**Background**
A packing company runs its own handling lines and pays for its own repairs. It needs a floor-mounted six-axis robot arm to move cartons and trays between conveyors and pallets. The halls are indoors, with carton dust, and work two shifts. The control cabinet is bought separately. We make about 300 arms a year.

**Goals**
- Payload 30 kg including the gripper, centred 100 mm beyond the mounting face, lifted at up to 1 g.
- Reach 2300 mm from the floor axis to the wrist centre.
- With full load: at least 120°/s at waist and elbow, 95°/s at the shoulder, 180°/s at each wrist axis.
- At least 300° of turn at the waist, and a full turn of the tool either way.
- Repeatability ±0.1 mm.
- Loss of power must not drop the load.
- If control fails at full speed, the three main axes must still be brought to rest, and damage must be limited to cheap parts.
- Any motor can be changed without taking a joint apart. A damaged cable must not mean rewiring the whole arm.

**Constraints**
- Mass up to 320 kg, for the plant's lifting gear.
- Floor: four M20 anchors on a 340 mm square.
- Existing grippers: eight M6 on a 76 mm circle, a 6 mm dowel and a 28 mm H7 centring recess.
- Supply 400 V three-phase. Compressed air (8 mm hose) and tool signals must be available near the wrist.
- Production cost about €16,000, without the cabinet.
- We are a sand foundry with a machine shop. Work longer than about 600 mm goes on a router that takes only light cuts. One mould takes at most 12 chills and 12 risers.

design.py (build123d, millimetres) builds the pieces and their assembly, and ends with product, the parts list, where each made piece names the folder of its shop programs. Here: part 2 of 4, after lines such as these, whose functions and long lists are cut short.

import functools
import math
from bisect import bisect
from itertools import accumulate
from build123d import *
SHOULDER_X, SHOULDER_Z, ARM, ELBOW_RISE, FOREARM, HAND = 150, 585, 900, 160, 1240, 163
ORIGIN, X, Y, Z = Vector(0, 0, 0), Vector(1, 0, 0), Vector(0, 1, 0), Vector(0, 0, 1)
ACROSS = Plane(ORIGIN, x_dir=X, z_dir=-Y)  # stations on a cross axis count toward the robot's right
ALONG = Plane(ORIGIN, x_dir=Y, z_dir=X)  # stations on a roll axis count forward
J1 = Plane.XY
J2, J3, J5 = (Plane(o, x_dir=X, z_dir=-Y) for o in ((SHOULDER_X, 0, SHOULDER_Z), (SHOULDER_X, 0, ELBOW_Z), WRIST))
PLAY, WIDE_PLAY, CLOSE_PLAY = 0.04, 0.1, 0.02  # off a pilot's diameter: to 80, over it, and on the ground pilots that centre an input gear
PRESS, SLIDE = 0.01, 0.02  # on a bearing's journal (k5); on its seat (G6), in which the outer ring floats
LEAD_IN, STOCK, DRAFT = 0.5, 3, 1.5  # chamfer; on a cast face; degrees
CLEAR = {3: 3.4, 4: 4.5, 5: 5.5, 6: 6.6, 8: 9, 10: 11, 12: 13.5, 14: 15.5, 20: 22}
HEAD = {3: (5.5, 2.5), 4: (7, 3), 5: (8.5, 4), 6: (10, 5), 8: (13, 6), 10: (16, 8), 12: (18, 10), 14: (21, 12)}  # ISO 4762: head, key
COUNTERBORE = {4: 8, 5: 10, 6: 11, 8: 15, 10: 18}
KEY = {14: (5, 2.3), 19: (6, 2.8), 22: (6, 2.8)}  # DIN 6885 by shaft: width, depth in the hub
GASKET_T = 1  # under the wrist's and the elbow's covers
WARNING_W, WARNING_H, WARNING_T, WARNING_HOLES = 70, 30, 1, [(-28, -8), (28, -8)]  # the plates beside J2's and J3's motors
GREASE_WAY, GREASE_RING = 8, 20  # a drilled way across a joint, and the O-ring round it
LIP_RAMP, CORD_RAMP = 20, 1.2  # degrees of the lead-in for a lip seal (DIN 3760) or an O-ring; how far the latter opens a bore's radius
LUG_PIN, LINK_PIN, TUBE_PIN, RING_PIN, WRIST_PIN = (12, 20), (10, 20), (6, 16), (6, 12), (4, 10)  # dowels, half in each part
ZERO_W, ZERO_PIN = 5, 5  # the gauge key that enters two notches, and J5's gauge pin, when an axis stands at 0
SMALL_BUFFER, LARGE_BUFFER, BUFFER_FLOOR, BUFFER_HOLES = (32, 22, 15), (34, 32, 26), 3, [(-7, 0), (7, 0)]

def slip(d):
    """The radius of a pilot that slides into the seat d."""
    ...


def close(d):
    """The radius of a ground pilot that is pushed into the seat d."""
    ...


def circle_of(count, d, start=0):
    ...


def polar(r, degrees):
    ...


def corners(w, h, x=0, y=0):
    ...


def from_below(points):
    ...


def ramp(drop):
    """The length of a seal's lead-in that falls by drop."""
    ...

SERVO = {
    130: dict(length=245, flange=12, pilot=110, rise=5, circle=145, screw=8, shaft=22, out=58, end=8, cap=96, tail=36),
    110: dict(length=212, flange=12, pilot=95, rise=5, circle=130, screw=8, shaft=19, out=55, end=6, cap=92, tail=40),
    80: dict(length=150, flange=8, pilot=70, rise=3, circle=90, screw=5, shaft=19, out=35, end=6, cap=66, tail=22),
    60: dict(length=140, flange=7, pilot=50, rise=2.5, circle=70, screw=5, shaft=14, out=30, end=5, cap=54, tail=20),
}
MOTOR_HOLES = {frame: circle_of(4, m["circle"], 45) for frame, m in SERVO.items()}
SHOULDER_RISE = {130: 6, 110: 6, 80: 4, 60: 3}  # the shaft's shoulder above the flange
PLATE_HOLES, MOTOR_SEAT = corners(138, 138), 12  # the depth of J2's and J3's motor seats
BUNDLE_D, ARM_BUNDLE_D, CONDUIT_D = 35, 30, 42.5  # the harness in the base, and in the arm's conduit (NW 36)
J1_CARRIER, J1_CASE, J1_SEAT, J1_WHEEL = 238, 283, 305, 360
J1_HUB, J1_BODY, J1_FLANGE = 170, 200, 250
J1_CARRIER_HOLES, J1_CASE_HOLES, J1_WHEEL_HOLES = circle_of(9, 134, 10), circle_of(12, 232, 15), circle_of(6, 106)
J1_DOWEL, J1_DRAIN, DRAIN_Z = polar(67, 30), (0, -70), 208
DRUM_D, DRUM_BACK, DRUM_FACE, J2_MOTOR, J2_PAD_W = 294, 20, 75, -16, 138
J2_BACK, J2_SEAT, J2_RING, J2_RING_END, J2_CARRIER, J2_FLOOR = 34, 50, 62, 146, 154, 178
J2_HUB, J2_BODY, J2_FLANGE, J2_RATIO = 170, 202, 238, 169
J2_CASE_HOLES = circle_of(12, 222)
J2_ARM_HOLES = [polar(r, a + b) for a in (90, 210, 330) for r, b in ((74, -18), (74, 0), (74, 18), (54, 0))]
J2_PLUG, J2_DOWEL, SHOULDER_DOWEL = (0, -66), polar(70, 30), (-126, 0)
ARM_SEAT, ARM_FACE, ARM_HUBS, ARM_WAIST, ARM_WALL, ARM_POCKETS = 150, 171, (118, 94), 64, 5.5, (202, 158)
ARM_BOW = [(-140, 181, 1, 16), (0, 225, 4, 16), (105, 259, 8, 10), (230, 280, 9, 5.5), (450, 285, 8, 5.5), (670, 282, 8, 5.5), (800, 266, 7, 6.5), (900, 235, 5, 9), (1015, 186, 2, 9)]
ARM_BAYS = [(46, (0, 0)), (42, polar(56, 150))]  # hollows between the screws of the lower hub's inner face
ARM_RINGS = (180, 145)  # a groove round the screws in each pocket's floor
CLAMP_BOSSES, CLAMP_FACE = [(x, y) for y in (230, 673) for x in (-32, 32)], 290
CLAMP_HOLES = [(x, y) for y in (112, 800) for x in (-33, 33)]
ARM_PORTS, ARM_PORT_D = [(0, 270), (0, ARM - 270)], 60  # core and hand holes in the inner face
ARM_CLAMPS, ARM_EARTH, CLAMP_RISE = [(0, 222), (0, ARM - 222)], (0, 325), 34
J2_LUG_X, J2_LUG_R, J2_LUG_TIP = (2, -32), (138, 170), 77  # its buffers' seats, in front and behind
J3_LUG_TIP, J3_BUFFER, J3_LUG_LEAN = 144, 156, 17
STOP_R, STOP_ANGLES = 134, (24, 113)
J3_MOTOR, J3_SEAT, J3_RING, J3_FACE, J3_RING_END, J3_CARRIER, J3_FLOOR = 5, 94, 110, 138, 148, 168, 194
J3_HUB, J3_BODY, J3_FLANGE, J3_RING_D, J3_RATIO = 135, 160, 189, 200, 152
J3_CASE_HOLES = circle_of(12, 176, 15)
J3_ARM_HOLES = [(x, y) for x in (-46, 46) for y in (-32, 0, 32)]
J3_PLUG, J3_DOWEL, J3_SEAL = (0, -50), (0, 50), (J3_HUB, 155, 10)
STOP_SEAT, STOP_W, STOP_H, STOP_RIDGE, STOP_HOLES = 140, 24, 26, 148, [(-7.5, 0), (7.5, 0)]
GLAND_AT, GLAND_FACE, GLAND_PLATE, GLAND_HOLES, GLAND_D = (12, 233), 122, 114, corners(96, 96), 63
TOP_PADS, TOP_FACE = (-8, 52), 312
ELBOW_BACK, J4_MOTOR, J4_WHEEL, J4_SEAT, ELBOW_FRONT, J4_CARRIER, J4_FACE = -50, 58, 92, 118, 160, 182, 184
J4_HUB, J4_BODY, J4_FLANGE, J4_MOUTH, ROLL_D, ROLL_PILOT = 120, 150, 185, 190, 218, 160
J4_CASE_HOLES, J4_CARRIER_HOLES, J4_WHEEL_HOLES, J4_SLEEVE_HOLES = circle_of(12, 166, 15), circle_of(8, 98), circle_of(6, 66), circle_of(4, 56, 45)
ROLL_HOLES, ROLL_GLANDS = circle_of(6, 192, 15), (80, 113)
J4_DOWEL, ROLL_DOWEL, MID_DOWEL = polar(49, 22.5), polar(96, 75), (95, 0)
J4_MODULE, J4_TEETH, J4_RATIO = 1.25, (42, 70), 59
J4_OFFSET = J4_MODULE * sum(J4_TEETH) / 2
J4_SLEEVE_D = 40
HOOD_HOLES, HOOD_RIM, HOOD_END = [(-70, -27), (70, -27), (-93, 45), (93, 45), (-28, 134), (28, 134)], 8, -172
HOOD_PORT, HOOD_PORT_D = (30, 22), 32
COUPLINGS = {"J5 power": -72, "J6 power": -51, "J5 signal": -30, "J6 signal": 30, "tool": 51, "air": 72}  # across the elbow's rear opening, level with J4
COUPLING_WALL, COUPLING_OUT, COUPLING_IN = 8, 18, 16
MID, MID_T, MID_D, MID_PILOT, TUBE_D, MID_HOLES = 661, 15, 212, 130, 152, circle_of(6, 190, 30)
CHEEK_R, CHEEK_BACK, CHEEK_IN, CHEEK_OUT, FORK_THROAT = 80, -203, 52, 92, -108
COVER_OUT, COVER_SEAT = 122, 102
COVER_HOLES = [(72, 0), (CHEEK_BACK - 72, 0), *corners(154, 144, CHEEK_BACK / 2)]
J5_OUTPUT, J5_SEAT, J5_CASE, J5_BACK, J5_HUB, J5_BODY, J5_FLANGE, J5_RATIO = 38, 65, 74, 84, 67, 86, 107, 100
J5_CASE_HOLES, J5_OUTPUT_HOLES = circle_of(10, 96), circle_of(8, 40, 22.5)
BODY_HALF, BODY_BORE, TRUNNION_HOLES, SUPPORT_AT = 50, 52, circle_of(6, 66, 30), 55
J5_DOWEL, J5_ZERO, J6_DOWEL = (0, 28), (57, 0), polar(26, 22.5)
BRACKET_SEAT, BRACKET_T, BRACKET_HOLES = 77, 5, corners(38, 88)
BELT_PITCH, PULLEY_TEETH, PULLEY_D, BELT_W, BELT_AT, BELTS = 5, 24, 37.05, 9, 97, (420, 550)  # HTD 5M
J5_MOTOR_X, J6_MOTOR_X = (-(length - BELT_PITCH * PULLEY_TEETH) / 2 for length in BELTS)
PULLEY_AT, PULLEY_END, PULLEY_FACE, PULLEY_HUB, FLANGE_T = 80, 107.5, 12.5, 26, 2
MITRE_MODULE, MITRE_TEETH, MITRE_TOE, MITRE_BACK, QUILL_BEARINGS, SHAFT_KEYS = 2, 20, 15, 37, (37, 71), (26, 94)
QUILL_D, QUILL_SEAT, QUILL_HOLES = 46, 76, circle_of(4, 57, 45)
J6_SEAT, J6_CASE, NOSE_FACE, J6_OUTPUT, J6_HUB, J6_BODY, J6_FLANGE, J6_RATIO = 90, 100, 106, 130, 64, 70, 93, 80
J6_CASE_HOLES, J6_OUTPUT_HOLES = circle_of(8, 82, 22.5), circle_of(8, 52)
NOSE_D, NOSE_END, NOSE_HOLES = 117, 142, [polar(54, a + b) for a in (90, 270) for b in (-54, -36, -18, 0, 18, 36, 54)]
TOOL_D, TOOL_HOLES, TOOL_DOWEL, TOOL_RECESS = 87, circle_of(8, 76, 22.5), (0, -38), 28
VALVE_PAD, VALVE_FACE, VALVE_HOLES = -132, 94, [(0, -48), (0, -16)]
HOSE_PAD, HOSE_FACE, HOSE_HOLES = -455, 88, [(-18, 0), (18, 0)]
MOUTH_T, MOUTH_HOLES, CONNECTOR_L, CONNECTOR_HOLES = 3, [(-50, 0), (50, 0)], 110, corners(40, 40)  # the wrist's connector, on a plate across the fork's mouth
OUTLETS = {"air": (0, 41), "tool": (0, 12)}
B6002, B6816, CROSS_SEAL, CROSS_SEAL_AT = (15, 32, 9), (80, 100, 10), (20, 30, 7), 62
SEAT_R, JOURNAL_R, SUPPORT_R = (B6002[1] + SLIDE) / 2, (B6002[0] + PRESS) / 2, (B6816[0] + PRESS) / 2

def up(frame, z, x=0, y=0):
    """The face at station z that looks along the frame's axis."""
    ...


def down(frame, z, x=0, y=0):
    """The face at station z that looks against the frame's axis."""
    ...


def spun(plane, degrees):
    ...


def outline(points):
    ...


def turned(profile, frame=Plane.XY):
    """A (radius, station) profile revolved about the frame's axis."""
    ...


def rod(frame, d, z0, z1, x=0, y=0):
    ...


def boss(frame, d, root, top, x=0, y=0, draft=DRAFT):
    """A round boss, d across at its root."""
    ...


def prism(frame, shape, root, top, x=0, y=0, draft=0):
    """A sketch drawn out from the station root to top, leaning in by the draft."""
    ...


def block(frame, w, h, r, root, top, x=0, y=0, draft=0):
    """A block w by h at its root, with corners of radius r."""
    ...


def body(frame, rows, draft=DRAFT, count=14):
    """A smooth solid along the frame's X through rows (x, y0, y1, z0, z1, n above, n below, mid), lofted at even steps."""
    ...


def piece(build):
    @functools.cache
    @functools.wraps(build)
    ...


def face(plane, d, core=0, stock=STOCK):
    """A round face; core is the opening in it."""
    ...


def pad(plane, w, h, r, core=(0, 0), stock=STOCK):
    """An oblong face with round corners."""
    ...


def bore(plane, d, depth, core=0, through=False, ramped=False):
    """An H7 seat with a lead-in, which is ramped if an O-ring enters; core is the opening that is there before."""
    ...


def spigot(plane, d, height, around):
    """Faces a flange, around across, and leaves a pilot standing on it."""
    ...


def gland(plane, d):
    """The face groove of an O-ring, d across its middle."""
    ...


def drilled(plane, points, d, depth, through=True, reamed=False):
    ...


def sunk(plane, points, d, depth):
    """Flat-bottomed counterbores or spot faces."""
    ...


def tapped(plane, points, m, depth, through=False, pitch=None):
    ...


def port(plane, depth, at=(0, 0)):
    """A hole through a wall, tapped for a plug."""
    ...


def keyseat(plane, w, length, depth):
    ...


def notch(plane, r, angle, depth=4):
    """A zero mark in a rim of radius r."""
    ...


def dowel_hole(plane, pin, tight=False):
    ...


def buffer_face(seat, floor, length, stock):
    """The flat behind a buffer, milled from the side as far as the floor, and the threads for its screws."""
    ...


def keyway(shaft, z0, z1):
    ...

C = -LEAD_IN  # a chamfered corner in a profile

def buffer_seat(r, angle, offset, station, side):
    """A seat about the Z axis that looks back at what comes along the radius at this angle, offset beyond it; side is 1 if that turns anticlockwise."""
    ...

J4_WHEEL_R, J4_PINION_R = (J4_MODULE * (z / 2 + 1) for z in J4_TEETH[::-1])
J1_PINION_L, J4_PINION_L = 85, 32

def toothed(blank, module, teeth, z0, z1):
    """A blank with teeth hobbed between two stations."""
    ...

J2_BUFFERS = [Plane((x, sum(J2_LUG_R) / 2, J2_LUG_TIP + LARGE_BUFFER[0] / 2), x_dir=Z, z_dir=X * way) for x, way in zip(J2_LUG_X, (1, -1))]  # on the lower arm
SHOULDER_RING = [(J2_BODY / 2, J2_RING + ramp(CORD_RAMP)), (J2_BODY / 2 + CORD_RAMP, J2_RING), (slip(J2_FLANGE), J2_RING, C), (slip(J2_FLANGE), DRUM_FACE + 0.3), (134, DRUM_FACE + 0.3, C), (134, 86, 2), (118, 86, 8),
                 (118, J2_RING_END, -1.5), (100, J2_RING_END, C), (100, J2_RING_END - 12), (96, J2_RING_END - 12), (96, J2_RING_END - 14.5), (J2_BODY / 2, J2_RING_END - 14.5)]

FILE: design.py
J3_SEAL_AT = J3_RING_END - J3_SEAL[2]
ELBOW_RING = [(J3_BODY / 2, J3_RING + ramp(CORD_RAMP)), (J3_BODY / 2 + CORD_RAMP, J3_RING), (slip(J3_RING_D), J3_RING, C), (slip(J3_RING_D), J3_RING_END, -1.5), (J3_SEAL[1] / 2, J3_RING_END, C),
              (J3_SEAL[1] / 2, J3_SEAL_AT), (74, J3_SEAL_AT), (74, J3_SEAL_AT - 2.5), (J3_BODY / 2, J3_SEAL_AT - 2.5)]
ELBOW_KEY = Plane((-J3_RING_D / 2, 0, J3_FACE - 5), x_dir=Y, z_dir=-X)  # a pin in the ring's rim enters a slot in the elbow


@piece
def make_shoulder_ring():
    with BuildPart() as p:
        add(turned(SHOULDER_RING))
        tapped(down(J1, J2_RING), J2_CASE_HOLES, 10, 22)
        dowel_hole(down(J1, DRUM_FACE + 0.3, *SHOULDER_DOWEL), RING_PIN)
        notch(up(J1, J2_RING_END), ARM_HUBS[0], 180)
    return p.part


@piece
def make_elbow_ring():
    with BuildPart() as p:
        add(turned(ELBOW_RING))
        drilled(up(J1, J3_RING_END), J3_CASE_HOLES, CLEAR[8], J3_RING_END - J3_RING)
        sunk(up(J1, J3_RING_END), J3_CASE_HOLES, 14, J3_RING_END - J3_FACE)
        notch(up(J1, J3_RING_END), J3_RING_D / 2, 180)
        dowel_hole(ELBOW_KEY, RING_PIN, tight=True)
    return p.part


def arm_outline(inset):
    """Two hubs, joined by hollow arcs that touch them and the waist."""
    (big, small), low, high = ARM_HUBS, 100, 1e5
    rise = lambda sweep, hub: math.sqrt((sweep + hub) ** 2 - (sweep + ARM_WAIST) ** 2)
    for _ in range(60):
        sweep = (low + high) / 2
        low, high = (sweep, high) if rise(sweep, big) + rise(sweep, small) < ARM else (low, sweep)
    centre, top = Vector(sweep + ARM_WAIST, rise(sweep, big)), Vector(0, ARM)
    a, b, waist = centre.normalized() * (big - inset), top + (centre - top).normalized() * (small - inset), Vector(ARM_WAIST - inset, centre.Y)
    left = lambda v: Vector(-v.X, v.Y)
    arcs = [(a, waist, b), (b, (0, ARM + small - inset), left(b)), (left(b), left(waist), left(a)), (left(a), (0, inset - big), a)]
    return Face(Wire([Edge.make_three_point_arc(*arc) for arc in arcs]))


def arm_solid(inset, edge):
    """The drafted outline under the bowed and crowned outer face."""
    sag = lambda crown: crown * (130 / 70) ** 2
    crowned = lambda y, z, crown: [Edge.make_bezier((-130, y, z - sag(crown)), (0, y, z + sag(crown)), (130, y, z - sag(crown))), *Wire.make_polygon([(130, y, z - sag(crown)), (130, y, 330), (-130, y, 330), (-130, y, z - sag(crown))], close=False).edges()]
    above = Solid.make_loft([Wire(crowned(y, z - wall * bool(inset), crown)) for y, z, crown, wall in ARM_BOW])
    solid = (prism(J1, arm_outline(inset), ARM_FACE + inset, 300, draft=2.5) - above).solid()
    return solid.fillet(edge, max(solid.faces(), key=lambda f: f.center().Z if f.geom_type == GeomType.BSPLINE else 0).edges())


J3_BUFFERS = [Plane(Pos(0, ARM) * buffer_seat(STOP_R, 270 - side * J3_LUG_LEAN, STOP_W / 2 + SMALL_BUFFER[2], J3_BUFFER, side).location) for side in (1, -1)]


@functools.cache
def arm_body():
    with BuildPart() as p:
        add(arm_solid(0, 10))
        for hub, y in zip(ARM_HUBS, (0, ARM)):
            add(boss(J1, 2 * hub - 1, ARM_FACE, ARM_SEAT - STOCK, 0, y, draft=2))
        # J2's stop lug, with webs to both flanks; J3's is a wedge
        (near, far), front, back = J2_LUG_R, J2_LUG_X[0] + STOCK + 1, J2_LUG_X[1] - STOCK - 1
        add(prism(J1, outline([(front, far + 1.5, 3), (back, far + 1.5, 3), (back, near - 1.5, 3), (front, near - 1.5, 3)]), ARM_FACE + 1, J2_LUG_TIP, draft=1))
        add(prism(ACROSS, outline([(-84, ARM_FACE + 1), (-84, ARM_FACE - 4), (back - 1, 114), (front + 1, 114), (84, ARM_FACE - 4), (84, ARM_FACE + 1)]), -near - 27, -near - 4))
        add(block(J1, 16, 36, 3, ARM_FACE + 1, 152, (front + back) / 2, near - 9, draft=3))
        add(block(J1, 20, 44, 5, ARM_FACE + 1, 152, 0, ARM - STOP_R + 25, draft=3))
        half = [(11.5, ARM - STOP_R + 16, 3), (22, ARM - STOP_R - 19, 3)]
        add(prism(J1, outline(half + [(-x, y, r) for x, y, r in half[::-1]]), ARM_FACE + 1, J3_LUG_TIP, draft=2))
        add([turned([(0, 270), (19, 270), (11.5, 281, 5), (10.5, CLAMP_FACE, 1.5), (0, CLAMP_FACE)], spun(up(J1, 0, *at), 90)) for at in CLAMP_BOSSES])
        add(block(J1, 10, 52, 3, ARM_FACE, ARM_FACE + 16, -ARM_WAIST, ARM / 2, draft=3))
        for pilot, hub, carrier, y in zip((J2_HUB, J3_HUB), ARM_HUBS, (J2_CARRIER, J3_CARRIER), (0, ARM)):
            relief = [(pilot / 2 + 6, ARM_SEAT - STOCK), (hub - 7, ARM_SEAT - STOCK), (hub - 8, ARM_FACE - 2, 4), (pilot / 2 + 7, ARM_FACE - 2, 4)]
            add(turned(relief, up(J1, 0, 0, y)), mode=Mode.SUBTRACT)
            add(boss(J1, pilot - 2 * STOCK, ARM_SEAT - STOCK, carrier - STOCK, 0, y, draft=5), mode=Mode.SUBTRACT)
        add([boss(J1, size, J2_CARRIER - STOCK, ARM_FACE - 0.5, *at, draft=5) for size, at in ARM_BAYS], mode=Mode.SUBTRACT)
    return p.part


@functools.cache
def arm_room():
    with BuildPart() as p:
        # the flanks thicken gradually into the rims of both pockets
        half = [(96, 30, 12), (76, 190), (76, ARM - 80), (80, ARM - 30, 8)]
        add(arm_solid(ARM_WALL, 6) & prism(J1, outline(half + [(-x, *rest) for x, *rest in half[::-1]]), ARM_SEAT, 300))
        add([prism(ALONG, outline([(y0, 170), (y0, 180), (y1, 180), (y2, 170)]), -120, 120) for y0, y1, y2 in ((0, 160, 260), (ARM, ARM - 150, ARM - 250))], mode=Mode.SUBTRACT)
        add([boss(J1, 2 * ARM_HUBS[0] - 4, 170, J2_FLOOR + STOCK), boss(J1, 2 * ARM_HUBS[1] - 4, 170, J3_FLOOR + STOCK, 0, ARM, draft=3)], mode=Mode.SUBTRACT)
        for d, ring, floor, y in zip(ARM_POCKETS, ARM_RINGS, (J2_FLOOR, J3_FLOOR), (0, ARM)):
            add(boss(J1, d - 1, floor + STOCK, 300, 0, y, draft=-1))
            add(turned([(ring / 2 - 3.5, 1), (ring / 2 - 2, -2.5, 1.5), (ring / 2 + 2, -2.5, 1.5), (ring / 2 + 3.5, 1)], up(J1, floor + STOCK, 0, y)))
        add([boss(J1, ARM_PORT_D + 1, 185, ARM_FACE, *at) for at in ARM_PORTS])
    return p.part


@piece
def make_lower_arm():
    with BuildPart() as p:
        add(arm_body())
        add(arm_room(), mode=Mode.SUBTRACT)
        for y, hub, floor, carrier, pilot, holes, m in zip((0, ARM), ARM_HUBS, (J2_FLOOR, J3_FLOOR), (J2_CARRIER, J3_CARRIER), (J2_HUB, J3_HUB), (J2_ARM_HOLES, J3_ARM_HOLES), (12, 14)):
            inner = down(J1, ARM_SEAT, 0, y)
            face(inner, 2 * hub + 6, pilot - 10)
            face(down(J1, carrier, 0, y), pilot - 10)
            bore(inner, pilot, carrier - ARM_SEAT, pilot - 10)
            gland(down(J1, carrier, 0, y), 56)
            sunk(up(J1, floor + STOCK, 0, y), holes, HEAD[m][0] + 3, STOCK)
            drilled(up(J1, floor, 0, y), holes, CLEAR[m], floor - carrier)
            notch(inner, hub, 180)
        dowel_hole(down(J1, J2_CARRIER, *J2_DOWEL), LINK_PIN, tight=True)
        dowel_hole(down(J1, J3_CARRIER, J3_DOWEL[0], ARM + J3_DOWEL[1]), LINK_PIN, tight=True)
        for seat in J2_BUFFERS:
            buffer_face(seat, down(J1, J2_LUG_TIP + LARGE_BUFFER[0] + 1), 56, LARGE_BUFFER[0] + 1)
        for seat in J3_BUFFERS:
            buffer_face(seat, down(J1, ARM_FACE - 3), 56, ARM_FACE - 3 - J3_LUG_TIP)
        port(up(J1, J2_FLOOR + STOCK), J2_FLOOR + STOCK - J2_CARRIER, J2_PLUG)
        gland(down(J1, J2_CARRIER, *J2_PLUG), GREASE_RING)
        port(up(J1, J3_FLOOR + STOCK, 0, ARM), J3_FLOOR + STOCK - J3_CARRIER, J3_PLUG)
        gland(down(J1, J3_CARRIER, J3_PLUG[0], ARM + J3_PLUG[1]), GREASE_RING)
        pad(down(J1, ARM_FACE + 17, -ARM_WAIST - 35, ARM / 2), 64, 76, 10, stock=17)  # dresses the gate off its pad
        drilled(down(J1, ARM_FACE), from_below(CLAMP_BOSSES), 5, ARM_WALL + 1)  # for the screws that hold the casting down
        drilled(down(J1, ARM_FACE), from_below(ARM_CLAMPS), CLEAR[6], ARM_WALL + 1)
        tapped(down(J1, ARM_FACE), from_below([ARM_EARTH]), 6, ARM_WALL, through=True)
        tapped(up(J1, CLAMP_FACE), CLAMP_BOSSES, 6, 20, through=True)
        tapped(up(J1, 268), CLAMP_HOLES, 6, 22, through=True)
    return p.part


# Elbow: about the J3 axis, square to the robot

BARREL = Plane((0, 0, ELBOW_RISE), x_dir=Y, z_dir=X)
GLAND_SEAT = up(ACROSS, GLAND_FACE, *GLAND_AT)
STOP_SEATS = [spun(up(ACROSS, STOP_SEAT, *polar(STOP_R, a)), a) for a in STOP_ANGLES]
ELBOW_DRAIN = Plane(spun(ACROSS, -54) * Plane((134, 0, 50), x_dir=Z, z_dir=X))
J3_WARNING = down(ACROSS, J3_MOTOR - STOCK, 0, -77)  # below the motor, on the unmilled rim of its boss
ELBOW_PORTS = [  # grease out for J3, then in and out for J4: face and wall
    (ELBOW_DRAIN, 42),  # J3's grease goes in through the lower arm, on the reducer's other side
    (Plane((139, 108, ELBOW_RISE), x_dir=X, z_dir=Y), 21),  # ahead of the reducer, so that fresh grease passes through it
    (up(J1, 297, 83), 27),
]
# x, right, left, bottom, top, fullness above and below, widest line
BARREL_ROWS = [(ELBOW_BACK + 3, -104, 104, -98, 143, 3, 2.8, 0), (60, -104, 104, -98, 145, 3, 2.8, 0), (95, -105, 105, -101, 135, 2.6, 2.4, 0), (135, -107, 107, -107, 112, 2.1, 2.05, 0), (ELBOW_FRONT + STOCK, -108, 108, -108, 108, 2, 2, 0)]
# height, front, back, far side, near side, fullness near and far, widest line
WEB_ROWS = [(-123, -18, 18, 42, 122, 4, 4, 60), (-112, -52, 52, 33, 131, 5, 4, 60), (-85, -90, 89, 24, 135, 6, 4, 60), (-45, -117, 114, 8, 136, 7, 4, 60), (0, -134, 123, -16, 136, 7, 4, 60), (50, -150, 118, -46, 136, 7, 4, 60), (95, -154, 106, -62, 134, 6, 4, 60), (125, -150, 84, -66, 130, 5, 4, 60), (150, -138, 50, -66, 120, 4, 4, 60), (185, -110, 20, -60, 92, 3, 3, 60)]


def hood_outline(inset, drop=0):
    """The elbow's rear opening and its cover, seen along J4; drop lowers the top."""
    half = [(102 - inset, -34 + inset, 22 - inset / 3), (98 - inset, 70 - inset / 3 - drop, 80 - inset), (52 - inset / 2, 141 - inset - drop, 44 - inset)]
    return outline(half + [(-x, y, r) for x, y, r in half[::-1]])

@functools.cache
def elbow_body():
    with BuildPart() as p:
        add(body(Plane((0, 0, ELBOW_RISE)), BARREL_ROWS, draft=0, count=10))
        add(body(Plane(ORIGIN, x_dir=Z, z_dir=-Y), WEB_ROWS, count=18))
        add([*(boss(seat, 50, -44, STOCK, draft=3) for seat in STOP_SEATS), boss(ELBOW_DRAIN, 26, -24, 0, draft=6)])
        # a low ridge runs from one stop block to the other and takes their thrust
        ridge = [(*polar(r, a), 3) for r, angles in ((120, (STOP_ANGLES[0], 46, 70, 92, STOP_ANGLES[1])), (146, (STOP_ANGLES[1], 100, 88, 70, 52, 38, STOP_ANGLES[0]))) for a in angles]
        add(prism(ACROSS, outline(ridge), 101, STOP_RIDGE))
        add(block(ACROSS, 144, 144, 24, J3_MOTOR - STOCK, -90, draft=-2), mode=Mode.SUBTRACT)  # room for the J3 motor
        add(block(BARREL, 232, 196, 10, ELBOW_BACK + 2, -140, 0, 58), mode=Mode.SUBTRACT)  # room for the rear cover
        add([boss(ACROSS, 168, 40, J3_MOTOR - STOCK, draft=3), boss(ACROSS, 226, 100, J3_FACE + STOCK)])
        add(prism(BARREL, hood_outline(0), ELBOW_BACK + 12, ELBOW_BACK - STOCK))
        add(block(ACROSS, GLAND_PLATE + 8, GLAND_PLATE + 8, 10, 30, GLAND_FACE + STOCK, GLAND_AT[0] + 2, GLAND_AT[1], draft=DRAFT))
        add([block(J1, 30, 126, 4, 270, TOP_FACE + STOCK, x) for x in TOP_PADS])
        guard = outline([(117, 100), (142, 100), (142, 162, 3), (117, 162, 3)])
        add(Solid.revolve(spun(ACROSS, 52) * (Plane.XZ * guard), 36, Axis(ORIGIN, ACROSS.z_dir)))
    return p.part


@functools.cache
def elbow_room():
    with BuildPart() as p:
        add(body(Plane((0, 0, ELBOW_RISE)), [(x, -95, 95, -88, 135, 3, 2.8, 0) for x in (ELBOW_BACK + 17, J4_MOTOR - STOCK)], draft=0, count=2))
        add(body(Plane(ORIGIN, x_dir=Z, z_dir=-Y), [(h, a + 10, b - 10, c + 10, e - 12, *rest) for h, a, b, c, e, *rest in WEB_ROWS[5:8]], count=5))
        add(block(ACROSS, 82, 82, 22, 60, GLAND_FACE + STOCK, *GLAND_AT))
        # the walls round the J3 grease room, the J3 motor and the J4 gears, and under the rear cover
        add(turned([(0, 17), (78, 17), (114, 44), (114, 140), (0, 140)], ACROSS), mode=Mode.SUBTRACT)
        add([block(ACROSS, 164, 164, 34, 27, -110), block(ACROSS, 100, 260, 5, 27, 140, ELBOW_BACK - 33), rod(BARREL, 204, J4_MOTOR - STOCK, 170)], mode=Mode.SUBTRACT)
        add(block(BARREL, 270, 216, 10, ELBOW_BACK + 17, -140, 0, 58), mode=Mode.SUBTRACT)
        add([rod(seat, 40, -30, 0) for seat in STOP_SEATS], mode=Mode.SUBTRACT)
        lugs = [block(BARREL, 90, 54, 6, ELBOW_BACK + COUPLING_WALL, ELBOW_BACK - 2 * STOCK, side * 63, -14) for side in (1, -1)]  # for the couplings
        add(prism(BARREL, hood_outline(17), ELBOW_BACK + 19, ELBOW_BACK - STOCK).cut(*lugs))
        add([rod(BARREL, 62, 50, 106, 0, J4_OFFSET), rod(BARREL, 44, 50, 75)])
        add(turned([(0, 70), (92, 70, 6), (92, 96, 6), (70, 96), (70, J4_SEAT + STOCK), (89, J4_SEAT + STOCK), (90, ELBOW_FRONT + STOCK), (0, ELBOW_FRONT + STOCK)], BARREL))
        add(prism(BARREL, outline([(-62, 20), (62, 20), (44, 112, 14), (-44, 112, 14)]), 70, 95))
    return p.part


@functools.cache
def hub_room():
    return turned([(0, J3_MOTOR - STOCK), (44, J3_MOTOR - STOCK), (44, J3_MOTOR + 8, 2), (52, J3_MOTOR + 13, 3), (53, 27, 4), (70, 26, 10), (106, 50, 10), (106, 70, 6), (74, 68, 4), (74, J3_SEAT + STOCK), (91, J3_SEAT + STOCK), (92, J3_FACE + STOCK), (0, J3_FACE + STOCK)], ACROSS)


@piece
def make_elbow():
    with BuildPart() as p:
        add(elbow_body())
        add([elbow_room(), hub_room()], mode=Mode.SUBTRACT)
        face(up(ACROSS, J3_FACE), 228, 182)
        bore(up(ACROSS, J3_FACE), J3_RING_D, J3_FACE - J3_RING + 1, 182)
        bore(up(ACROSS, J3_RING - 1), J3_FLANGE, J3_RING - 1 - J3_SEAT, 148)
        gland(up(ACROSS, J3_SEAT), 159)
        tapped(up(ACROSS, J3_SEAT), J3_CASE_HOLES, 8, 26, through=True)
        for seat, behind in zip(STOP_SEATS, (1, -1)):
            pad(up(seat, 0, 0, behind * (STOP_W / 2 - 20)), 58, 40, 8, stock=STOP_RIDGE - STOP_SEAT)
            tapped(seat, STOP_HOLES, 6, 18)
        pad(GLAND_SEAT, GLAND_PLATE + 18, GLAND_PLATE + 14, 10, (60, 60))
        tapped(GLAND_SEAT, GLAND_HOLES, 6, 12)
        keyseat(up(ACROSS, J3_FACE, -J3_RING_D / 2 - 1), RING_PIN[0], 20, 9)
        motor = down(ACROSS, J3_MOTOR)  # its seat is finished in one clamping with the reducer's, as on J2
        pad(motor, 120, 120, 10, (60, 60))
        bore(motor, SERVO[110]["pilot"], MOTOR_SEAT, 88, through=True)
        gland(motor, 104)
        tapped(motor, MOTOR_HOLES[110], 8, 15)
        tapped(J3_WARNING, WARNING_HOLES, 4, 8)
        sunk(up(ELBOW_PORTS[-1][0], 6), [(0, 0)], 14, 6)
        for plane, wall in ELBOW_PORTS:
            port(plane, wall)
        front = up(BARREL, ELBOW_FRONT)
        face(front, 224, 176)
        notch(front, 108, 0)
        bore(front, J4_MOUTH, 13, 174)
        bore(up(front, -13), J4_FLANGE, ELBOW_FRONT - 13 - J4_SEAT, 140)
        bore(up(BARREL, J4_SEAT), J4_BODY, 12, 140)
        tapped(up(BARREL, J4_SEAT), J4_CASE_HOLES, 8, 22, through=True)
        bore(up(BARREL, 70), 52, 8, 44)
        pad(down(BARREL, ELBOW_BACK, 0, 54), 216, 184, 10, (60, 60))
        tapped(down(BARREL, ELBOW_BACK), [(x, -y) for x, y in HOOD_HOLES], 5, 11)
        tapped(down(BARREL, ELBOW_BACK), [(x, 0) for x in COUPLINGS.values()], 14, COUPLING_WALL, through=True, pitch=1)
        motor = down(BARREL, J4_MOTOR, 0, J4_OFFSET)
        pad(motor, 86, 86, 10, (40, 40))
        bore(motor, SERVO[80]["pilot"], 5, 62)
        tapped(motor, MOTOR_HOLES[80], 5, 12, through=True)
        for x in TOP_PADS:
            pad(up(J1, TOP_FACE, x), 36, 140, 10)
            tapped(up(J1, TOP_FACE, x), [(0, -45), (0, 45)], 8, 10)
    return p.part


def hood_solid(inset, root, edge):
    dome = Solid.make_loft([up(J1, z) * hood_outline(i, drop).outer_wire() for z, i, drop in ((root, 14 + inset, 0), (HOOD_END + inset, 17 + inset, 34))], True)
    return dome.fillet(edge, dome.edges().group_by(Axis.Z)[0])


@functools.cache
def hood_body():
    with BuildPart() as p:
        add(prism(J1, hood_outline(0), ELBOW_BACK + 2, ELBOW_BACK - HOOD_RIM, draft=2))
        add(hood_solid(0, ELBOW_BACK - HOOD_RIM + 1, 9))
    return p.part


@functools.cache
def hood_room():
    return hood_solid(4, ELBOW_BACK + 2, 6)


@piece
def make_elbow_cover():
    with BuildPart() as p:
        add(hood_body())
        add(hood_room(), mode=Mode.SUBTRACT)
        pad(up(J1, ELBOW_BACK - GASKET_T, 0, 54), 216, 188, 10, (90, 90))
        drilled(up(J1, ELBOW_BACK - GASKET_T), HOOD_HOLES, CLEAR[5], HOOD_RIM - GASKET_T)
        bore(down(J1, HOOD_END, *HOOD_PORT), HOOD_PORT_D, 4, through=True)
    return p.part


STOP_BLOCK = [(x, y, -2) for x, y in corners(30, STOP_W)]


@piece
def make_stop_block():
    with BuildPart() as p:
        add(prism(J1, outline(STOP_BLOCK), 0, STOP_H))
        drilled(up(J1, STOP_H), STOP_HOLES, CLEAR[6], STOP_H)
        sunk(up(J1, STOP_H), STOP_HOLES, COUNTERBORE[6], 7)
    return p.part


@piece
def make_gland_plate():
    with BuildPart() as p:
        with BuildSketch():
            RectangleRounded(GLAND_PLATE, GLAND_PLATE, 8)
            Circle(GLAND_D / 2 + 0.3, mode=Mode.SUBTRACT)
            with Locations(*GLAND_HOLES):
                Circle(CLEAR[6] / 2, mode=Mode.SUBTRACT)
        extrude(amount=4)
    return p.part


# J4: gears, sleeve, roll ring and forearm, about the J4 axis

J4_WHEEL_BLANK = [(22, 0, C), (J4_WHEEL_R, 0), (J4_WHEEL_R, 14), (26, 14, C), (26, 11), (22, 11)]
J4_PINION_BLANK = [(9.5, 0, C), (16, 0, C), (16, J4_PINION_L - 17, 0.8), (J4_PINION_R, J4_PINION_L - 17), (J4_PINION_R, J4_PINION_L), (9.5, J4_PINION_L, C)]
ROLL_FLOOR, ROLL_LAND, ROLL_SEAT, ROLL_END = J4_CARRIER + 12, 165, ELBOW_FRONT + 10, 141.5  # the land begins 2.5 behind the seal's lip
ROLL_RING = [(J4_SLEEVE_D / 2, J4_CARRIER, C), (J4_HUB / 2, J4_CARRIER), (J4_HUB / 2, J4_CARRIER - 6, C), (77, J4_CARRIER - 6, 1), (77, ROLL_END, C), (ROLL_LAND / 2 - 2, ROLL_END), (ROLL_LAND / 2, ROLL_END + ramp(2)),
             (ROLL_LAND / 2, ELBOW_FRONT + 2), (ROLL_D / 2, ELBOW_FRONT + 2, -1), (ROLL_D / 2, J4_FACE, -1), (slip(ROLL_PILOT), J4_FACE), (slip(ROLL_PILOT), ROLL_FLOOR, C), (J4_SLEEVE_D / 2, ROLL_FLOOR, C)]
J4_SLEEVE = [(17, J4_MOTOR, C), (18.4, J4_MOTOR), (slip(J4_SLEEVE_D), J4_MOTOR + ramp(1.6)), (slip(J4_SLEEVE_D), ROLL_FLOOR), (33, ROLL_FLOOR, C), (33, ROLL_FLOOR + 4, C), (17, ROLL_FLOOR + 4, -1)]


@piece
def make_roll_wheel():
    with BuildPart() as p:
        toothed(J4_WHEEL_BLANK, J4_MODULE, J4_TEETH[1], 0, 14)
        drilled(down(J1, 0), J4_WHEEL_HOLES, CLEAR[5], 14)
        sunk(down(J1, 0), J4_WHEEL_HOLES, COUNTERBORE[5], 5)
    return p.part


@piece
def make_roll_pinion():
    with BuildPart() as p:
        toothed(J4_PINION_BLANK, J4_MODULE, J4_TEETH[0], J4_PINION_L - 17, J4_PINION_L)
        keyway(19, 0, J4_PINION_L)
    return p.part


@piece
def make_roll_sleeve():
    with BuildPart() as p:
        add(turned(J4_SLEEVE))
        drilled(up(J1, ROLL_FLOOR + 4), J4_SLEEVE_HOLES, CLEAR[4], 4)
    return p.part


@piece
def make_roll_ring():
    with BuildPart() as p:
        add(turned(ROLL_RING))
        drilled(up(J1, ROLL_FLOOR), J4_CARRIER_HOLES, CLEAR[8], ROLL_FLOOR - J4_CARRIER)
        tapped(up(J1, ROLL_FLOOR), J4_SLEEVE_HOLES, 4, 8)
        for d in ROLL_GLANDS:
            gland(down(J1, J4_CARRIER), d)
        drilled(down(J1, ELBOW_FRONT + 2), ROLL_HOLES, CLEAR[8], J4_FACE - ELBOW_FRONT - 2)
        sunk(down(J1, ELBOW_FRONT + 2), ROLL_HOLES, COUNTERBORE[8], ROLL_SEAT - ELBOW_FRONT - 2)
        dowel_hole(down(J1, J4_CARRIER, *J4_DOWEL), TUBE_PIN, tight=True)
        dowel_hole(up(J1, J4_FACE, *ROLL_DOWEL), TUBE_PIN, tight=True)
        notch(down(J1, ELBOW_FRONT + 2), ROLL_D / 2, 0)
    return p.part


@functools.cache
def forearm_body():
    back, front = J4_FACE - STOCK, MID + STOCK
    return turned([(0, back), (ROLL_D / 2, back), (ROLL_D / 2, J4_FACE + 16, 2), (86, J4_FACE + 17, 16), (TUBE_D / 2, MID - MID_T - 1, 8), (MID_D / 2, MID - MID_T, 2), (MID_D / 2, front), (0, front)])


@functools.cache
def forearm_room():
    return turned([(0, J4_FACE - STOCK), (76, J4_FACE - STOCK), (76, J4_FACE + 18, 6), (79.5, J4_FACE + 40, 20), (70.5, MID - 42, 20), (61, MID - 16, 6), (61, MID + STOCK), (0, MID + STOCK)])


@piece
def make_forearm():
    with BuildPart() as p:
        add(forearm_body())
        add(forearm_room(), mode=Mode.SUBTRACT)
        face(down(J1, J4_FACE), 226, 152)
        bore(down(J1, J4_FACE), ROLL_PILOT, ROLL_FLOOR + 1 - J4_FACE, 152)
        tapped(down(J1, J4_FACE), ROLL_HOLES, 8, 22, through=True)
        dowel_hole(down(J1, J4_FACE, *ROLL_DOWEL), TUBE_PIN)
        dowel_hole(up(J1, MID, *MID_DOWEL), TUBE_PIN, tight=True)
        face(up(J1, MID), 220, 122)
        bore(up(J1, MID), MID_PILOT, 6, 122)
        tapped(up(J1, MID), MID_HOLES, 10, MID_T + 1, through=True)
    return p.part


# Wrist: about the wrist centre, square to the robot

LEFT = Plane(ORIGIN, x_dir=X, z_dir=Y)
MID_X = MID - FOREARM


def stadium(r):
    return outline([(x, y, r) for x, y in corners(2 * r - CHEEK_BACK, 2 * r, CHEEK_BACK / 2)])


@functools.cache
def fork_body():
    with BuildPart() as p:
        add(prism(ACROSS, stadium(CHEEK_R), -CHEEK_OUT - STOCK, CHEEK_OUT + STOCK))
        gap = [block(J1, 220, 2 * CHEEK_IN, 8, 0, z, FORK_THROAT + 110, draft=-1) for z in (-90, 90)]
        add(gap, mode=Mode.SUBTRACT)
        flange = MID_X + MID_T
        add(turned([(0, MID_X - 8), (68, MID_X - 8), (68.2, MID_X - STOCK), (MID_D / 2, MID_X - STOCK), (MID_D / 2, flange, 2), (TUBE_D / 2, flange, 5), (TUBE_D / 2, CHEEK_BACK - 10), (0, CHEEK_BACK - 10)], ALONG))
        rib = outline([(TUBE_D / 2 - 3, flange - 1), (MID_D / 2 - 2, flange - 1), (MID_D / 2 - 2, flange + 3), (TUBE_D / 2 - 3, flange + 38)])
        add([spun(ALONG, a) * prism(Plane.XZ, rib, -4, 4) for a in range(0, 360, 60)])
        add(block(J1, 42, 124, 8, 70, VALVE_FACE + STOCK, VALVE_PAD, draft=2))
        add(block(J1, 64, 44, 8, 68, HOSE_FACE + STOCK, HOSE_PAD, draft=3))
    return p.part


@functools.cache
def fork_room():
    with BuildPart() as p:
        add(turned([(0, MID_X - 8), (57, MID_X - 8), (57, MID_X + 14, 6), (70.5, MID_X + 36, 20), (70.5, CHEEK_BACK - 20), (0, CHEEK_BACK - 20)], ALONG))
        add([block(ALONG, 28, 18, 8, MID_X - 9, MID_X + 14, x * 1.1) for x, _ in MOUTH_HOLES], mode=Mode.SUBTRACT)
        bay = outline([(CHEEK_BACK - 73, -73, 72), (FORK_THROAT - 8, -73, 6), (FORK_THROAT - 8, 73, 6), (CHEEK_BACK - 73, 73, 72)])
        add(prism(ACROSS, bay, -66, 66))
        for side, motor in ((ACROSS, J5_MOTOR_X), (LEFT, J6_MOTOR_X)):
            add(prism(side, stadium(65.5), BRACKET_SEAT + STOCK, CHEEK_OUT + STOCK))
            add(prism(side, outline([(FORK_THROAT + 2, -65, 6), (65, -65, 64), (65, 65, 64), (FORK_THROAT + 2, 65, 6)]), J5_SEAT + 2, CHEEK_OUT))
            add([block(side, 136, 68, 4, 60, CHEEK_OUT, -185), block(side, 22, 92, 4, 60, CHEEK_OUT, motor), rod(side, 80, CHEEK_IN - 1, CHEEK_OUT)])
    return p.part


@piece
def make_fork():
    with BuildPart() as p:
        add(fork_body())
        add(fork_room(), mode=Mode.SUBTRACT)
        for side, motor in ((ACROSS, J5_MOTOR_X), (LEFT, J6_MOTOR_X)):
            pad(up(side, CHEEK_OUT, CHEEK_BACK / 2), 170 - CHEEK_BACK, 170, 85, (120 - CHEEK_BACK, 120))
            tapped(up(side, CHEEK_OUT), COVER_HOLES, 6, 12)
            pad(up(side, BRACKET_SEAT, motor), 70, 106, 16, (30, 60))
            tapped(up(side, BRACKET_SEAT, motor), BRACKET_HOLES, 5, 11, through=True)
            face(up(side, J5_SEAT), 126, 80, stock=2)
        bore(up(ACROSS, J5_SEAT), J5_BODY, J5_SEAT - CHEEK_IN + 1, 80, through=True)
        tapped(up(ACROSS, J5_SEAT), J5_CASE_HOLES, 5, J5_SEAT - CHEEK_IN, through=True)
        bore(up(LEFT, J5_SEAT), B6816[1] + SLIDE, J5_SEAT - CHEEK_IN + 1, 80, through=True)  # no shoulder: the reducer's bearing alone locates the wrist
        drilled(up(LEFT, J5_SEAT), [J5_ZERO], ZERO_PIN, J5_SEAT - CHEEK_IN, reamed=True)
        face(down(ALONG, MID_X - 5), 142, 76)
        tapped(down(ALONG, MID_X - 5), MOUTH_HOLES, 5, 10)
        spigot(down(ALONG, MID_X), MID_PILOT, 5, 220)
        drilled(down(ALONG, MID_X), MID_HOLES, CLEAR[10], MID_T)
        dowel_hole(down(ALONG, MID_X, *MID_DOWEL), TUBE_PIN)
        pad(up(J1, VALVE_FACE, VALVE_PAD), 52, 136, 10)
        tapped(up(J1, VALVE_FACE, VALVE_PAD), VALVE_HOLES, 6, 10)
        tapped(up(J1, VALVE_FACE, VALVE_PAD), list(OUTLETS.values()), 14, 22, through=True, pitch=1)
        pad(up(J1, HOSE_FACE, HOSE_PAD), 74, 54, 10)
        tapped(up(J1, HOSE_FACE, HOSE_PAD), HOSE_HOLES, 6, 10)  # for the clamp of a user's hose
    return p.part


@piece
def make_mouth_plate():
    with BuildPart() as p:
        with BuildSketch():
            half = [(57, 7, 5), (27, 27, 8)]
            add(outline([(i * x, j * y, r) for i, j in ((1, 1), (-1, 1), (-1, -1), (1, -1)) for x, y, r in half[::i * j]]))
            Circle(CONDUIT_D / 2 + 0.25, mode=Mode.SUBTRACT)
            with Locations(*MOUTH_HOLES):
                Circle(CLEAR[5] / 2, mode=Mode.SUBTRACT)
        extrude(amount=MOUTH_T)
        tapped(up(J1, MOUTH_T), CONNECTOR_HOLES, 4, MOUTH_T, through=True)
    return p.part


def cover_solid(inset, root):
    """A rim, a slope and a flat top."""
    rings = ((root, CHEEK_R - 1 - inset), (COVER_SEAT + 3 - inset / 3, CHEEK_R - 1.6 - inset), (COVER_OUT - inset, 55 - inset / 3))
    return Solid.make_loft([up(J1, z) * stadium(r).outer_wire() for z, r in rings], True)


@functools.cache
def cover_body():
    return cover_solid(0, CHEEK_OUT - 2)


@functools.cache
def cover_room():
    with BuildPart() as p:
        add(cover_solid(4, CHEEK_OUT - 2))
        add([boss(J1, 18, CHEEK_OUT - 3, COVER_OUT, *at, draft=-2) for at in COVER_HOLES], mode=Mode.SUBTRACT)
    return p.part


@piece
def make_wrist_cover():
    with BuildPart() as p:
        add(cover_body())
        add(cover_room(), mode=Mode.SUBTRACT)
        pad(down(J1, CHEEK_OUT + GASKET_T, CHEEK_BACK / 2), 168 - CHEEK_BACK, 168, 84, (120 - CHEEK_BACK, 120))
        sunk(up(J1, COVER_OUT - 5), COVER_HOLES, 12, COVER_OUT - 5 - COVER_SEAT)
        drilled(up(J1, COVER_SEAT), COVER_HOLES, CLEAR[6], COVER_SEAT - CHEEK_OUT - GASKET_T)
    return p.part


@piece
def make_motor_bracket():
    with BuildPart() as p:
        with BuildSketch():
            RectangleRounded(64, 102, 14)
            Circle(SERVO[60]["pilot"] / 2 + 0.15, mode=Mode.SUBTRACT)
            with Locations(*BRACKET_HOLES):
                SlotCenterToCenter(5, CLEAR[5], mode=Mode.SUBTRACT)  # the slots set the belt's tension
        extrude(amount=BRACKET_T)
        tapped(up(J1, BRACKET_T), MOTOR_HOLES[60], 5, BRACKET_T, through=True)
    return p.part


TEETH_AT = PULLEY_END - PULLEY_FACE
# The hub's end falls away, so that it bears on a shoulder or an inner ring only
PULLEY = [(7, PULLEY_AT, C), (10, PULLEY_AT), (PULLEY_HUB / 2, PULLEY_AT + 1), (PULLEY_HUB / 2, TEETH_AT - 2), (22, TEETH_AT - 2, C), (22, TEETH_AT, C), (PULLEY_D / 2, TEETH_AT), (PULLEY_D / 2, PULLEY_END), (7, PULLEY_END, C)]
# The groove of ISO 13050 H5M: depth, the flat between its two root radii, those radii, the flanks' flare in degrees, and the tip radius
GROOVE_DEPTH, GROOVE_FLAT, GROOVE_R, GROOVE_FLARE, TIP_R = 2.1, 0.64, 1.27, 6, 0.5


def pulley_teeth():
    r, flare = PULLEY_D / 2, math.radians(GROOVE_FLARE)
    root = GROOVE_FLAT / 2 + GROOVE_R * math.tan(math.pi / 4 - flare / 2)
    tip = root + GROOVE_DEPTH * math.tan(flare)
    half = [(r - GROOVE_DEPTH, root, GROOVE_R), (math.sqrt(r * r - tip * tip), tip, TIP_R)]
    groove = [(u, -v, size) for u, v, size in half[::-1]] + half
    return outline([(*tuple(Vector(u, v).rotate(Axis.Z, 360 * k / PULLEY_TEETH))[:2], size) for k in range(PULLEY_TEETH) for u, v, size in groove])


@piece
def make_pulley():
    with BuildPart() as p:
        add(turned(PULLEY))
        add(rod(J1, PULLEY_D + 4, TEETH_AT, PULLEY_END) - prism(J1, pulley_teeth(), TEETH_AT, PULLEY_END), mode=Mode.SUBTRACT)
        keyway(14, PULLEY_AT, PULLEY_END)
    return p.part


@piece
def make_pulley_flange():
    with BuildPart() as p:
        with BuildSketch():
            Circle(22)
            Circle(CLEAR[5] / 2, mode=Mode.SUBTRACT)
        extrude(amount=FLANGE_T)
    return p.part


@functools.cache
def wrist_body():
    with BuildPart() as p:
        add(turned([(0, 0), (57, 0), (57, 84), (NOSE_D / 2, 92), (NOSE_D / 2, NOSE_FACE + STOCK), (0, NOSE_FACE + STOCK)], ALONG))
        add([boss(side, 124, 0, BODY_HALF + STOCK, draft=2) for side in (ACROSS, LEFT)])
        add([rod(side, 260, BODY_HALF + STOCK, 70) for side in (ACROSS, LEFT)], mode=Mode.SUBTRACT)
    return p.part


@functools.cache
def wrist_room():
    with BuildPart() as p:
        add(rod(LEFT, BODY_BORE - 6, -26, BODY_HALF + STOCK))
        add(turned([(0, -26), (51, -26, 8), (51, 33, 8), (0, 33)], LEFT))
        add(turned([(0, 0), (20, 0), (20, QUILL_SEAT + STOCK), (32, QUILL_SEAT + STOCK), (32, J6_SEAT + STOCK), (43, J6_SEAT + STOCK), (43, NOSE_FACE + STOCK), (0, NOSE_FACE + STOCK)], ALONG))
    return p.part


J5_WALL = J5_OUTPUT - 9
WRIST_PORTS = [Plane((x, 0, z), x_dir=Y, z_dir=(x, 0, z)) for x, z in (polar(62, a) for a in (140, 220))]  # grease in and out, at the back


@piece
def make_wrist_body():
    with BuildPart() as p:
        add(wrist_body())
        add(wrist_room(), mode=Mode.SUBTRACT)
        for side in (ACROSS, LEFT):
            pad(up(side, BODY_HALF, 24), 184, 132, 10)
        bore(up(ACROSS, BODY_HALF), J5_HUB, BODY_HALF - J5_OUTPUT)
        drilled(up(ACROSS, J5_OUTPUT), J5_OUTPUT_HOLES, CLEAR[6], J5_OUTPUT - J5_WALL)
        bore(up(LEFT, BODY_HALF), BODY_BORE, BODY_HALF + J5_WALL, 0)
        tapped(up(LEFT, BODY_HALF), TRUNNION_HOLES, 5, 13)
        dowel_hole(up(ACROSS, J5_OUTPUT, *J5_DOWEL), WRIST_PIN, tight=True)
        drilled(up(LEFT, BODY_HALF), [J5_ZERO], ZERO_PIN, 8, through=False, reamed=True)
        for plane in WRIST_PORTS:
            port(plane, 12)
        nose = up(ALONG, NOSE_FACE)
        face(nose, 124, 86)
        bore(nose, J6_FLANGE + 1, NOSE_FACE - J6_SEAT, 64)
        bore(up(ALONG, J6_SEAT), J6_BODY, J6_SEAT - QUILL_SEAT, 40)
        bore(up(ALONG, QUILL_SEAT), QUILL_D, QUILL_SEAT - 10, 40, through=True)
        tapped(nose, NOSE_HOLES, 4, 10)
        tapped(up(ALONG, J6_SEAT), J6_CASE_HOLES, 5, 11)
        tapped(up(ALONG, QUILL_SEAT), QUILL_HOLES, 4, 9)
    return p.part


NEAR, FAR = QUILL_BEARINGS
QUILL_END, TRUNNION_SEAT = FAR + B6002[2], 69
END_PLAY = 0.1  # of a bevel shaft
QUILL_SEATS = [(NEAR, NEAR + B6002[2]), (FAR - END_PLAY, QUILL_END)]
quill_bore = lambda *middle: [(SEAT_R, QUILL_END, C), (SEAT_R, FAR - END_PLAY), *middle, (SEAT_R, NEAR + B6002[2]), (SEAT_R, NEAR, C)]
TRUNNION = [(slip(BODY_BORE), NEAR, C), (slip(BODY_BORE), BODY_HALF), (SUPPORT_R, BODY_HALF, C), (SUPPORT_R, J5_SEAT), (43, J5_SEAT), (43, TRUNNION_SEAT, C), (22, TRUNNION_SEAT), (22, QUILL_END, C),
            *quill_bore((CROSS_SEAL[1] / 2, FAR - END_PLAY, -0.3), (CROSS_SEAL[1] / 2, CROSS_SEAL_AT), (13, CROSS_SEAL_AT), (13, NEAR + B6002[2]))]
QUILL = [(slip(QUILL_D), NEAR, C), (slip(QUILL_D), QUILL_SEAT), (33, QUILL_SEAT, C), (33, QUILL_END, C), *quill_bore((14, FAR - END_PLAY), (14, NEAR + B6002[2]))]
SPINDLE_R, LAND_R, LAND = slip(14), CROSS_SEAL[0] / 2, (NEAR + B6002[2] + ramp(1.2), FAR - 1)
BEVEL_SHAFT = [(0, MITRE_TOE + 0.5), (SPINDLE_R, MITRE_TOE + 0.5, C), (SPINDLE_R, NEAR + 0.5), (JOURNAL_R, NEAR + 0.5), (JOURNAL_R, NEAR + B6002[2]), (LAND_R - 1.2, NEAR + B6002[2]), (LAND_R, LAND[0]), (LAND_R, LAND[1]), (LAND_R - 1, FAR),
               (JOURNAL_R, FAR), (JOURNAL_R, QUILL_END - 0.5), (SPINDLE_R, QUILL_END - 0.5), (SPINDLE_R, PULLEY_END - 0.5, C), (0, PULLEY_END - 0.5)]
KEY_L = 16
NOSE_RING = [(J6_BODY / 2, NOSE_FACE, C), (NOSE_D / 2, NOSE_FACE, C), (NOSE_D / 2, NOSE_FACE + 8, C), (49.5, NOSE_FACE + 8), (49.5, 121, C), (48.5, 121), (48.5, 127, C), (47.5, 127), (47.5, 133, C), (46.5, 133), (46.5, NOSE_END, C), (40, NOSE_END, C), (40, NOSE_END - 8), (J6_BODY / 2, NOSE_END - 8, C)]
TOOL_PILOT = (2 * slip(40), J6_OUTPUT - 3, J6_OUTPUT)  # diameter, from, to

TOOL_FLANGE = [(0, TOOL_PILOT[1]), (TOOL_PILOT[0] / 2, TOOL_PILOT[1], C), (TOOL_PILOT[0] / 2, J6_OUTPUT), (J6_HUB / 2 - 1.5, J6_OUTPUT), (J6_HUB / 2, J6_OUTPUT + ramp(1.5)), (J6_HUB / 2, NOSE_END + 1), (TOOL_D / 2, NOSE_END + 1, C), (TOOL_D / 2, HAND, -1), (TOOL_RECESS / 2, HAND, C), (TOOL_RECESS / 2, HAND - 16), (0, HAND - 16)]


@piece
def make_trunnion():
    with BuildPart() as p:
        add(turned(TRUNNION))
        drilled(up(J1, TRUNNION_SEAT), TRUNNION_HOLES, CLEAR[5], TRUNNION_SEAT - BODY_HALF)
    return p.part


@piece
def make_quill():
    with BuildPart() as p:
        add(turned(QUILL))
        drilled(up(J1, QUILL_END), QUILL_HOLES, CLEAR[4], QUILL_END - QUILL_SEAT)
    return p.part


@piece
def make_bevel_shaft():
    with BuildPart() as p:
        add(turned(BEVEL_SHAFT))
        for z in SHAFT_KEYS:
            keyseat(Plane((7, 0, z), x_dir=Z, z_dir=X), KEY[14][0], KEY_L, 3)
        tapped(down(J1, BEVEL_SHAFT[0][1]), [(0, 0)], 5, 10)
        tapped(up(J1, BEVEL_SHAFT[-1][1]), [(0, 0)], 5, 10)
    return p.part


@piece
def make_nose_ring():
    with BuildPart() as p:
        add(turned(NOSE_RING))
        drilled(up(J1, NOSE_FACE + 8), NOSE_HOLES, CLEAR[4], 8)
        sunk(up(J1, NOSE_FACE + 8), NOSE_HOLES, 7.5, 4)
        drilled(up(J1, NOSE_END), circle_of(18, 87, 10), 3, 3, through=False)
        notch(up(J1, NOSE_END), 46.5, 0)
        for side in (1, -1):  # flats, to pass the cheeks
            pad(up(J1, NOSE_FACE - 0.5, side * (BODY_HALF + 10)), 20, 90, 10, stock=8.5)
    return p.part


@piece
def make_tool_flange():
    with BuildPart() as p:
        add(turned(TOOL_FLANGE))
        front = up(J1, HAND)
        drilled(front, J6_OUTPUT_HOLES, CLEAR[5], HAND - J6_OUTPUT)
        sunk(front, J6_OUTPUT_HOLES, COUNTERBORE[5], 8)
        tapped(front, TOOL_HOLES, 6, 12)
        drilled(front, [TOOL_DOWEL], 6, 10, through=False, reamed=True)
        dowel_hole(down(J1, J6_OUTPUT, *J6_DOWEL), WRIST_PIN, tight=True)
        notch(down(J1, NOSE_END + 1), TOOL_D / 2, 0)
    return p.part


# Bought units

GAP = 0.05  # between the parts of a unit
RIBS = [(65, 21), (61, 22), (61, 25), (64.5, 26), (64.5, 30), (59, 31), (59, 34), (63, 35), (63, 40), (54, 41.5), (41.5, 41.5)]  # an eighth of a 130 frame
# Terminal boxes and plugs on each motor: across, from and to along the motor, depth from its axis; round if across is negative
# On the 60 frame they are the outlets of flying leads
PLUGS = {
    130: [(70, -92, -160, 107), (-40, -114, -154, 128), (86, -182, -230, 72), (-34, -207, -241, 94)],
    110: [(50, -112, -156, 66), (30, -176, -198, 54)],
    80: [(20, -96, -120, 50), (18, -130, -146, 46)],
    60: [(18, -92, -114, 40), (16, -122, -136, 38)],
}


def rotor_profile(frame, gap):
    """Shaft, magnet core, brake disc and encoder disc."""
    m = SERVO[frame]
    r, length = m["shaft"] / 2 + 3 + gap, m["length"]
    discs = [(0.27, 0.1, 0.58), (0.33, 0.68, 0.71), (0.22, 0.9, 0.92)]
    steps = [p for big, a, b in discs for p in ((r, -a * length + gap), (big * frame + gap, -a * length + gap), (big * frame + gap, -b * length - gap), (r, -b * length - gap))]
    return [(0, SHOULDER_RISE[frame]), (r, SHOULDER_RISE[frame]), *steps[:-1], (0, steps[-1][1])]


@piece
def make_stator(frame):
    m, k = SERVO[frame], frame / 130
    eighth = [(x * k, y * k) for x, y in RIBS]
    quarter = eighth + [p[::-1] for p in eighth[-2::-1]]
    ribbed = outline([p for turn in (1, 1j, -1, -1j) for z in (complex(*q) * turn for q in quarter) for p in [(z.real, z.imag)]])
    with BuildPart() as p:
        add(block(J1, frame, frame, 8 * k, -m["flange"], 0))
        add(prism(J1, ribbed, m["tail"] - m["length"], -m["flange"]))
        add(turned([(0, -m["length"]), (m["cap"] / 2, -m["length"], 8 * k), (m["cap"] / 2, m["tail"] - m["length"]), (0, m["tail"] - m["length"])]))
        add(rod(J1, 2 * (close if frame > 100 else slip)(m["pilot"]), 0, m["rise"]))
        for across, z0, z1, depth in PLUGS[frame]:
            middle = Plane((0, 0, (z0 + z1) / 2), x_dir=X, z_dir=-Y)
            add(block(middle, across, z0 - z1, 3, 0, depth) if across > 0 else rod(middle, -across, 0, depth))
        add(turned(rotor_profile(frame, GAP)), mode=Mode.SUBTRACT)
        drilled(J1, MOTOR_HOLES[frame], CLEAR[m["screw"]], m["flange"])
    return p.part


def keyed_end(shaft, z0, z1, thread):
    """A shaft's end with its key and its tapped centre."""
    add(turned([(0, z0), (slip(shaft), z0), (slip(shaft), z1, C), (0, z1)]))
    add(block(Plane((0, 0, (z0 + z1) / 2), x_dir=Z, z_dir=X), z1 - z0 - 6, KEY[shaft][0] - PLAY, 2.4, 0, shaft / 2 + KEY[shaft][1] - 0.3))
    tapped(up(J1, z1), [(0, 0)], thread, 2.6 * thread + 2)


@piece
def make_rotor(frame):
    m = SERVO[frame]
    with BuildPart() as p:
        add(turned(rotor_profile(frame, 0)))
        keyed_end(m["shaft"], SHOULDER_RISE[frame], m["out"], m["end"])
    return p.part


def race(hub, start, end, gap):
    """Where a reducer's output runs in its case, by rising station."""
    r = slip(hub) + gap
    return [(r, start + 6 - gap), (r + 2, start + 6 - gap), (r + 2, end - 6 + gap), (r, end - 6 + gap)]


def case_profile(hub, barrel, flange, start, f0, f1, end, fit):
    """The diameter that enters the housing first centres the case, with the given fit; the others slip."""
    r, big, inner = slip(barrel), (slip if f0 > start else fit)(flange), slip(hub) + GAP
    return [(inner, start), *[(fit(barrel), start, C), (fit(barrel), f0)] * (f0 > start), (big, f0, C), (big, f1, C), (r, f1), (r, end, C), (inner, end), *race(hub, start, end, GAP)[::-1]]


def carrier_profile(hub, start, end, case, inside):
    return [(slip(hub), start, C), *race(hub, *case, 0), (slip(hub), end, C), *inside]


# hub, barrel, flange; where the case starts, its flange starts and ends, and it ends; case holes, their screw
CASES = {
    1: ((J1_HUB, J1_BODY, J1_FLANGE), (260, J1_CASE, J1_SEAT, 311), J1_CASE_HOLES, 10),
    2: ((J2_HUB, J2_BODY, J2_FLANGE), (J2_BACK, J2_SEAT, J2_RING, 131), J2_CASE_HOLES, 10),
    3: ((J3_HUB, J3_BODY, J3_FLANGE), (J3_SEAT, J3_SEAT, J3_RING, 135), J3_CASE_HOLES, 8),
    4: ((J4_HUB, J4_BODY, J4_FLANGE), (108, J4_SEAT, 132, J4_CARRIER - 8), J4_CASE_HOLES, 8),
    5: ((J5_HUB, J5_BODY, J5_FLANGE), (CHEEK_IN + 1, J5_SEAT, J5_CASE, J5_BACK - 6), J5_CASE_HOLES, 5),
    6: ((J6_HUB, J6_BODY, J6_FLANGE), (85, J6_SEAT, J6_CASE, 126), J6_CASE_HOLES, 5),
}
OUTPUT_DOWELS = {1: (J1_DOWEL, LINK_PIN), 2: (J2_DOWEL, LINK_PIN), 3: (J3_DOWEL, LINK_PIN), 4: (J4_DOWEL, TUBE_PIN), 5: (J5_DOWEL, WRIST_PIN), 6: (J6_DOWEL, WRIST_PIN)}
OUTPUT_WAYS = {1: J1_DRAIN, 2: J2_PLUG, 3: J3_PLUG}  # for grease, through the carrier
J2_INPUT_END, J3_INPUT_END = 80, 125
BARREL_GLANDS = [(1, J1, 274, "turntable"), (2, J2, 42, "turntable"), (2, J2, 71, "turntable"), (3, J3, 119, "elbow")]  # O-ring grooves round a case: axis, frame, station, body


def collared(r, z, gap):
    """The collar that keeps a reducer's input in its bearings, by falling station."""
    return [(r + gap, z + 5 + gap), (r + 2 + gap, z + 5 + gap), (r + 2 + gap, z - gap), (r + gap, z - gap)]
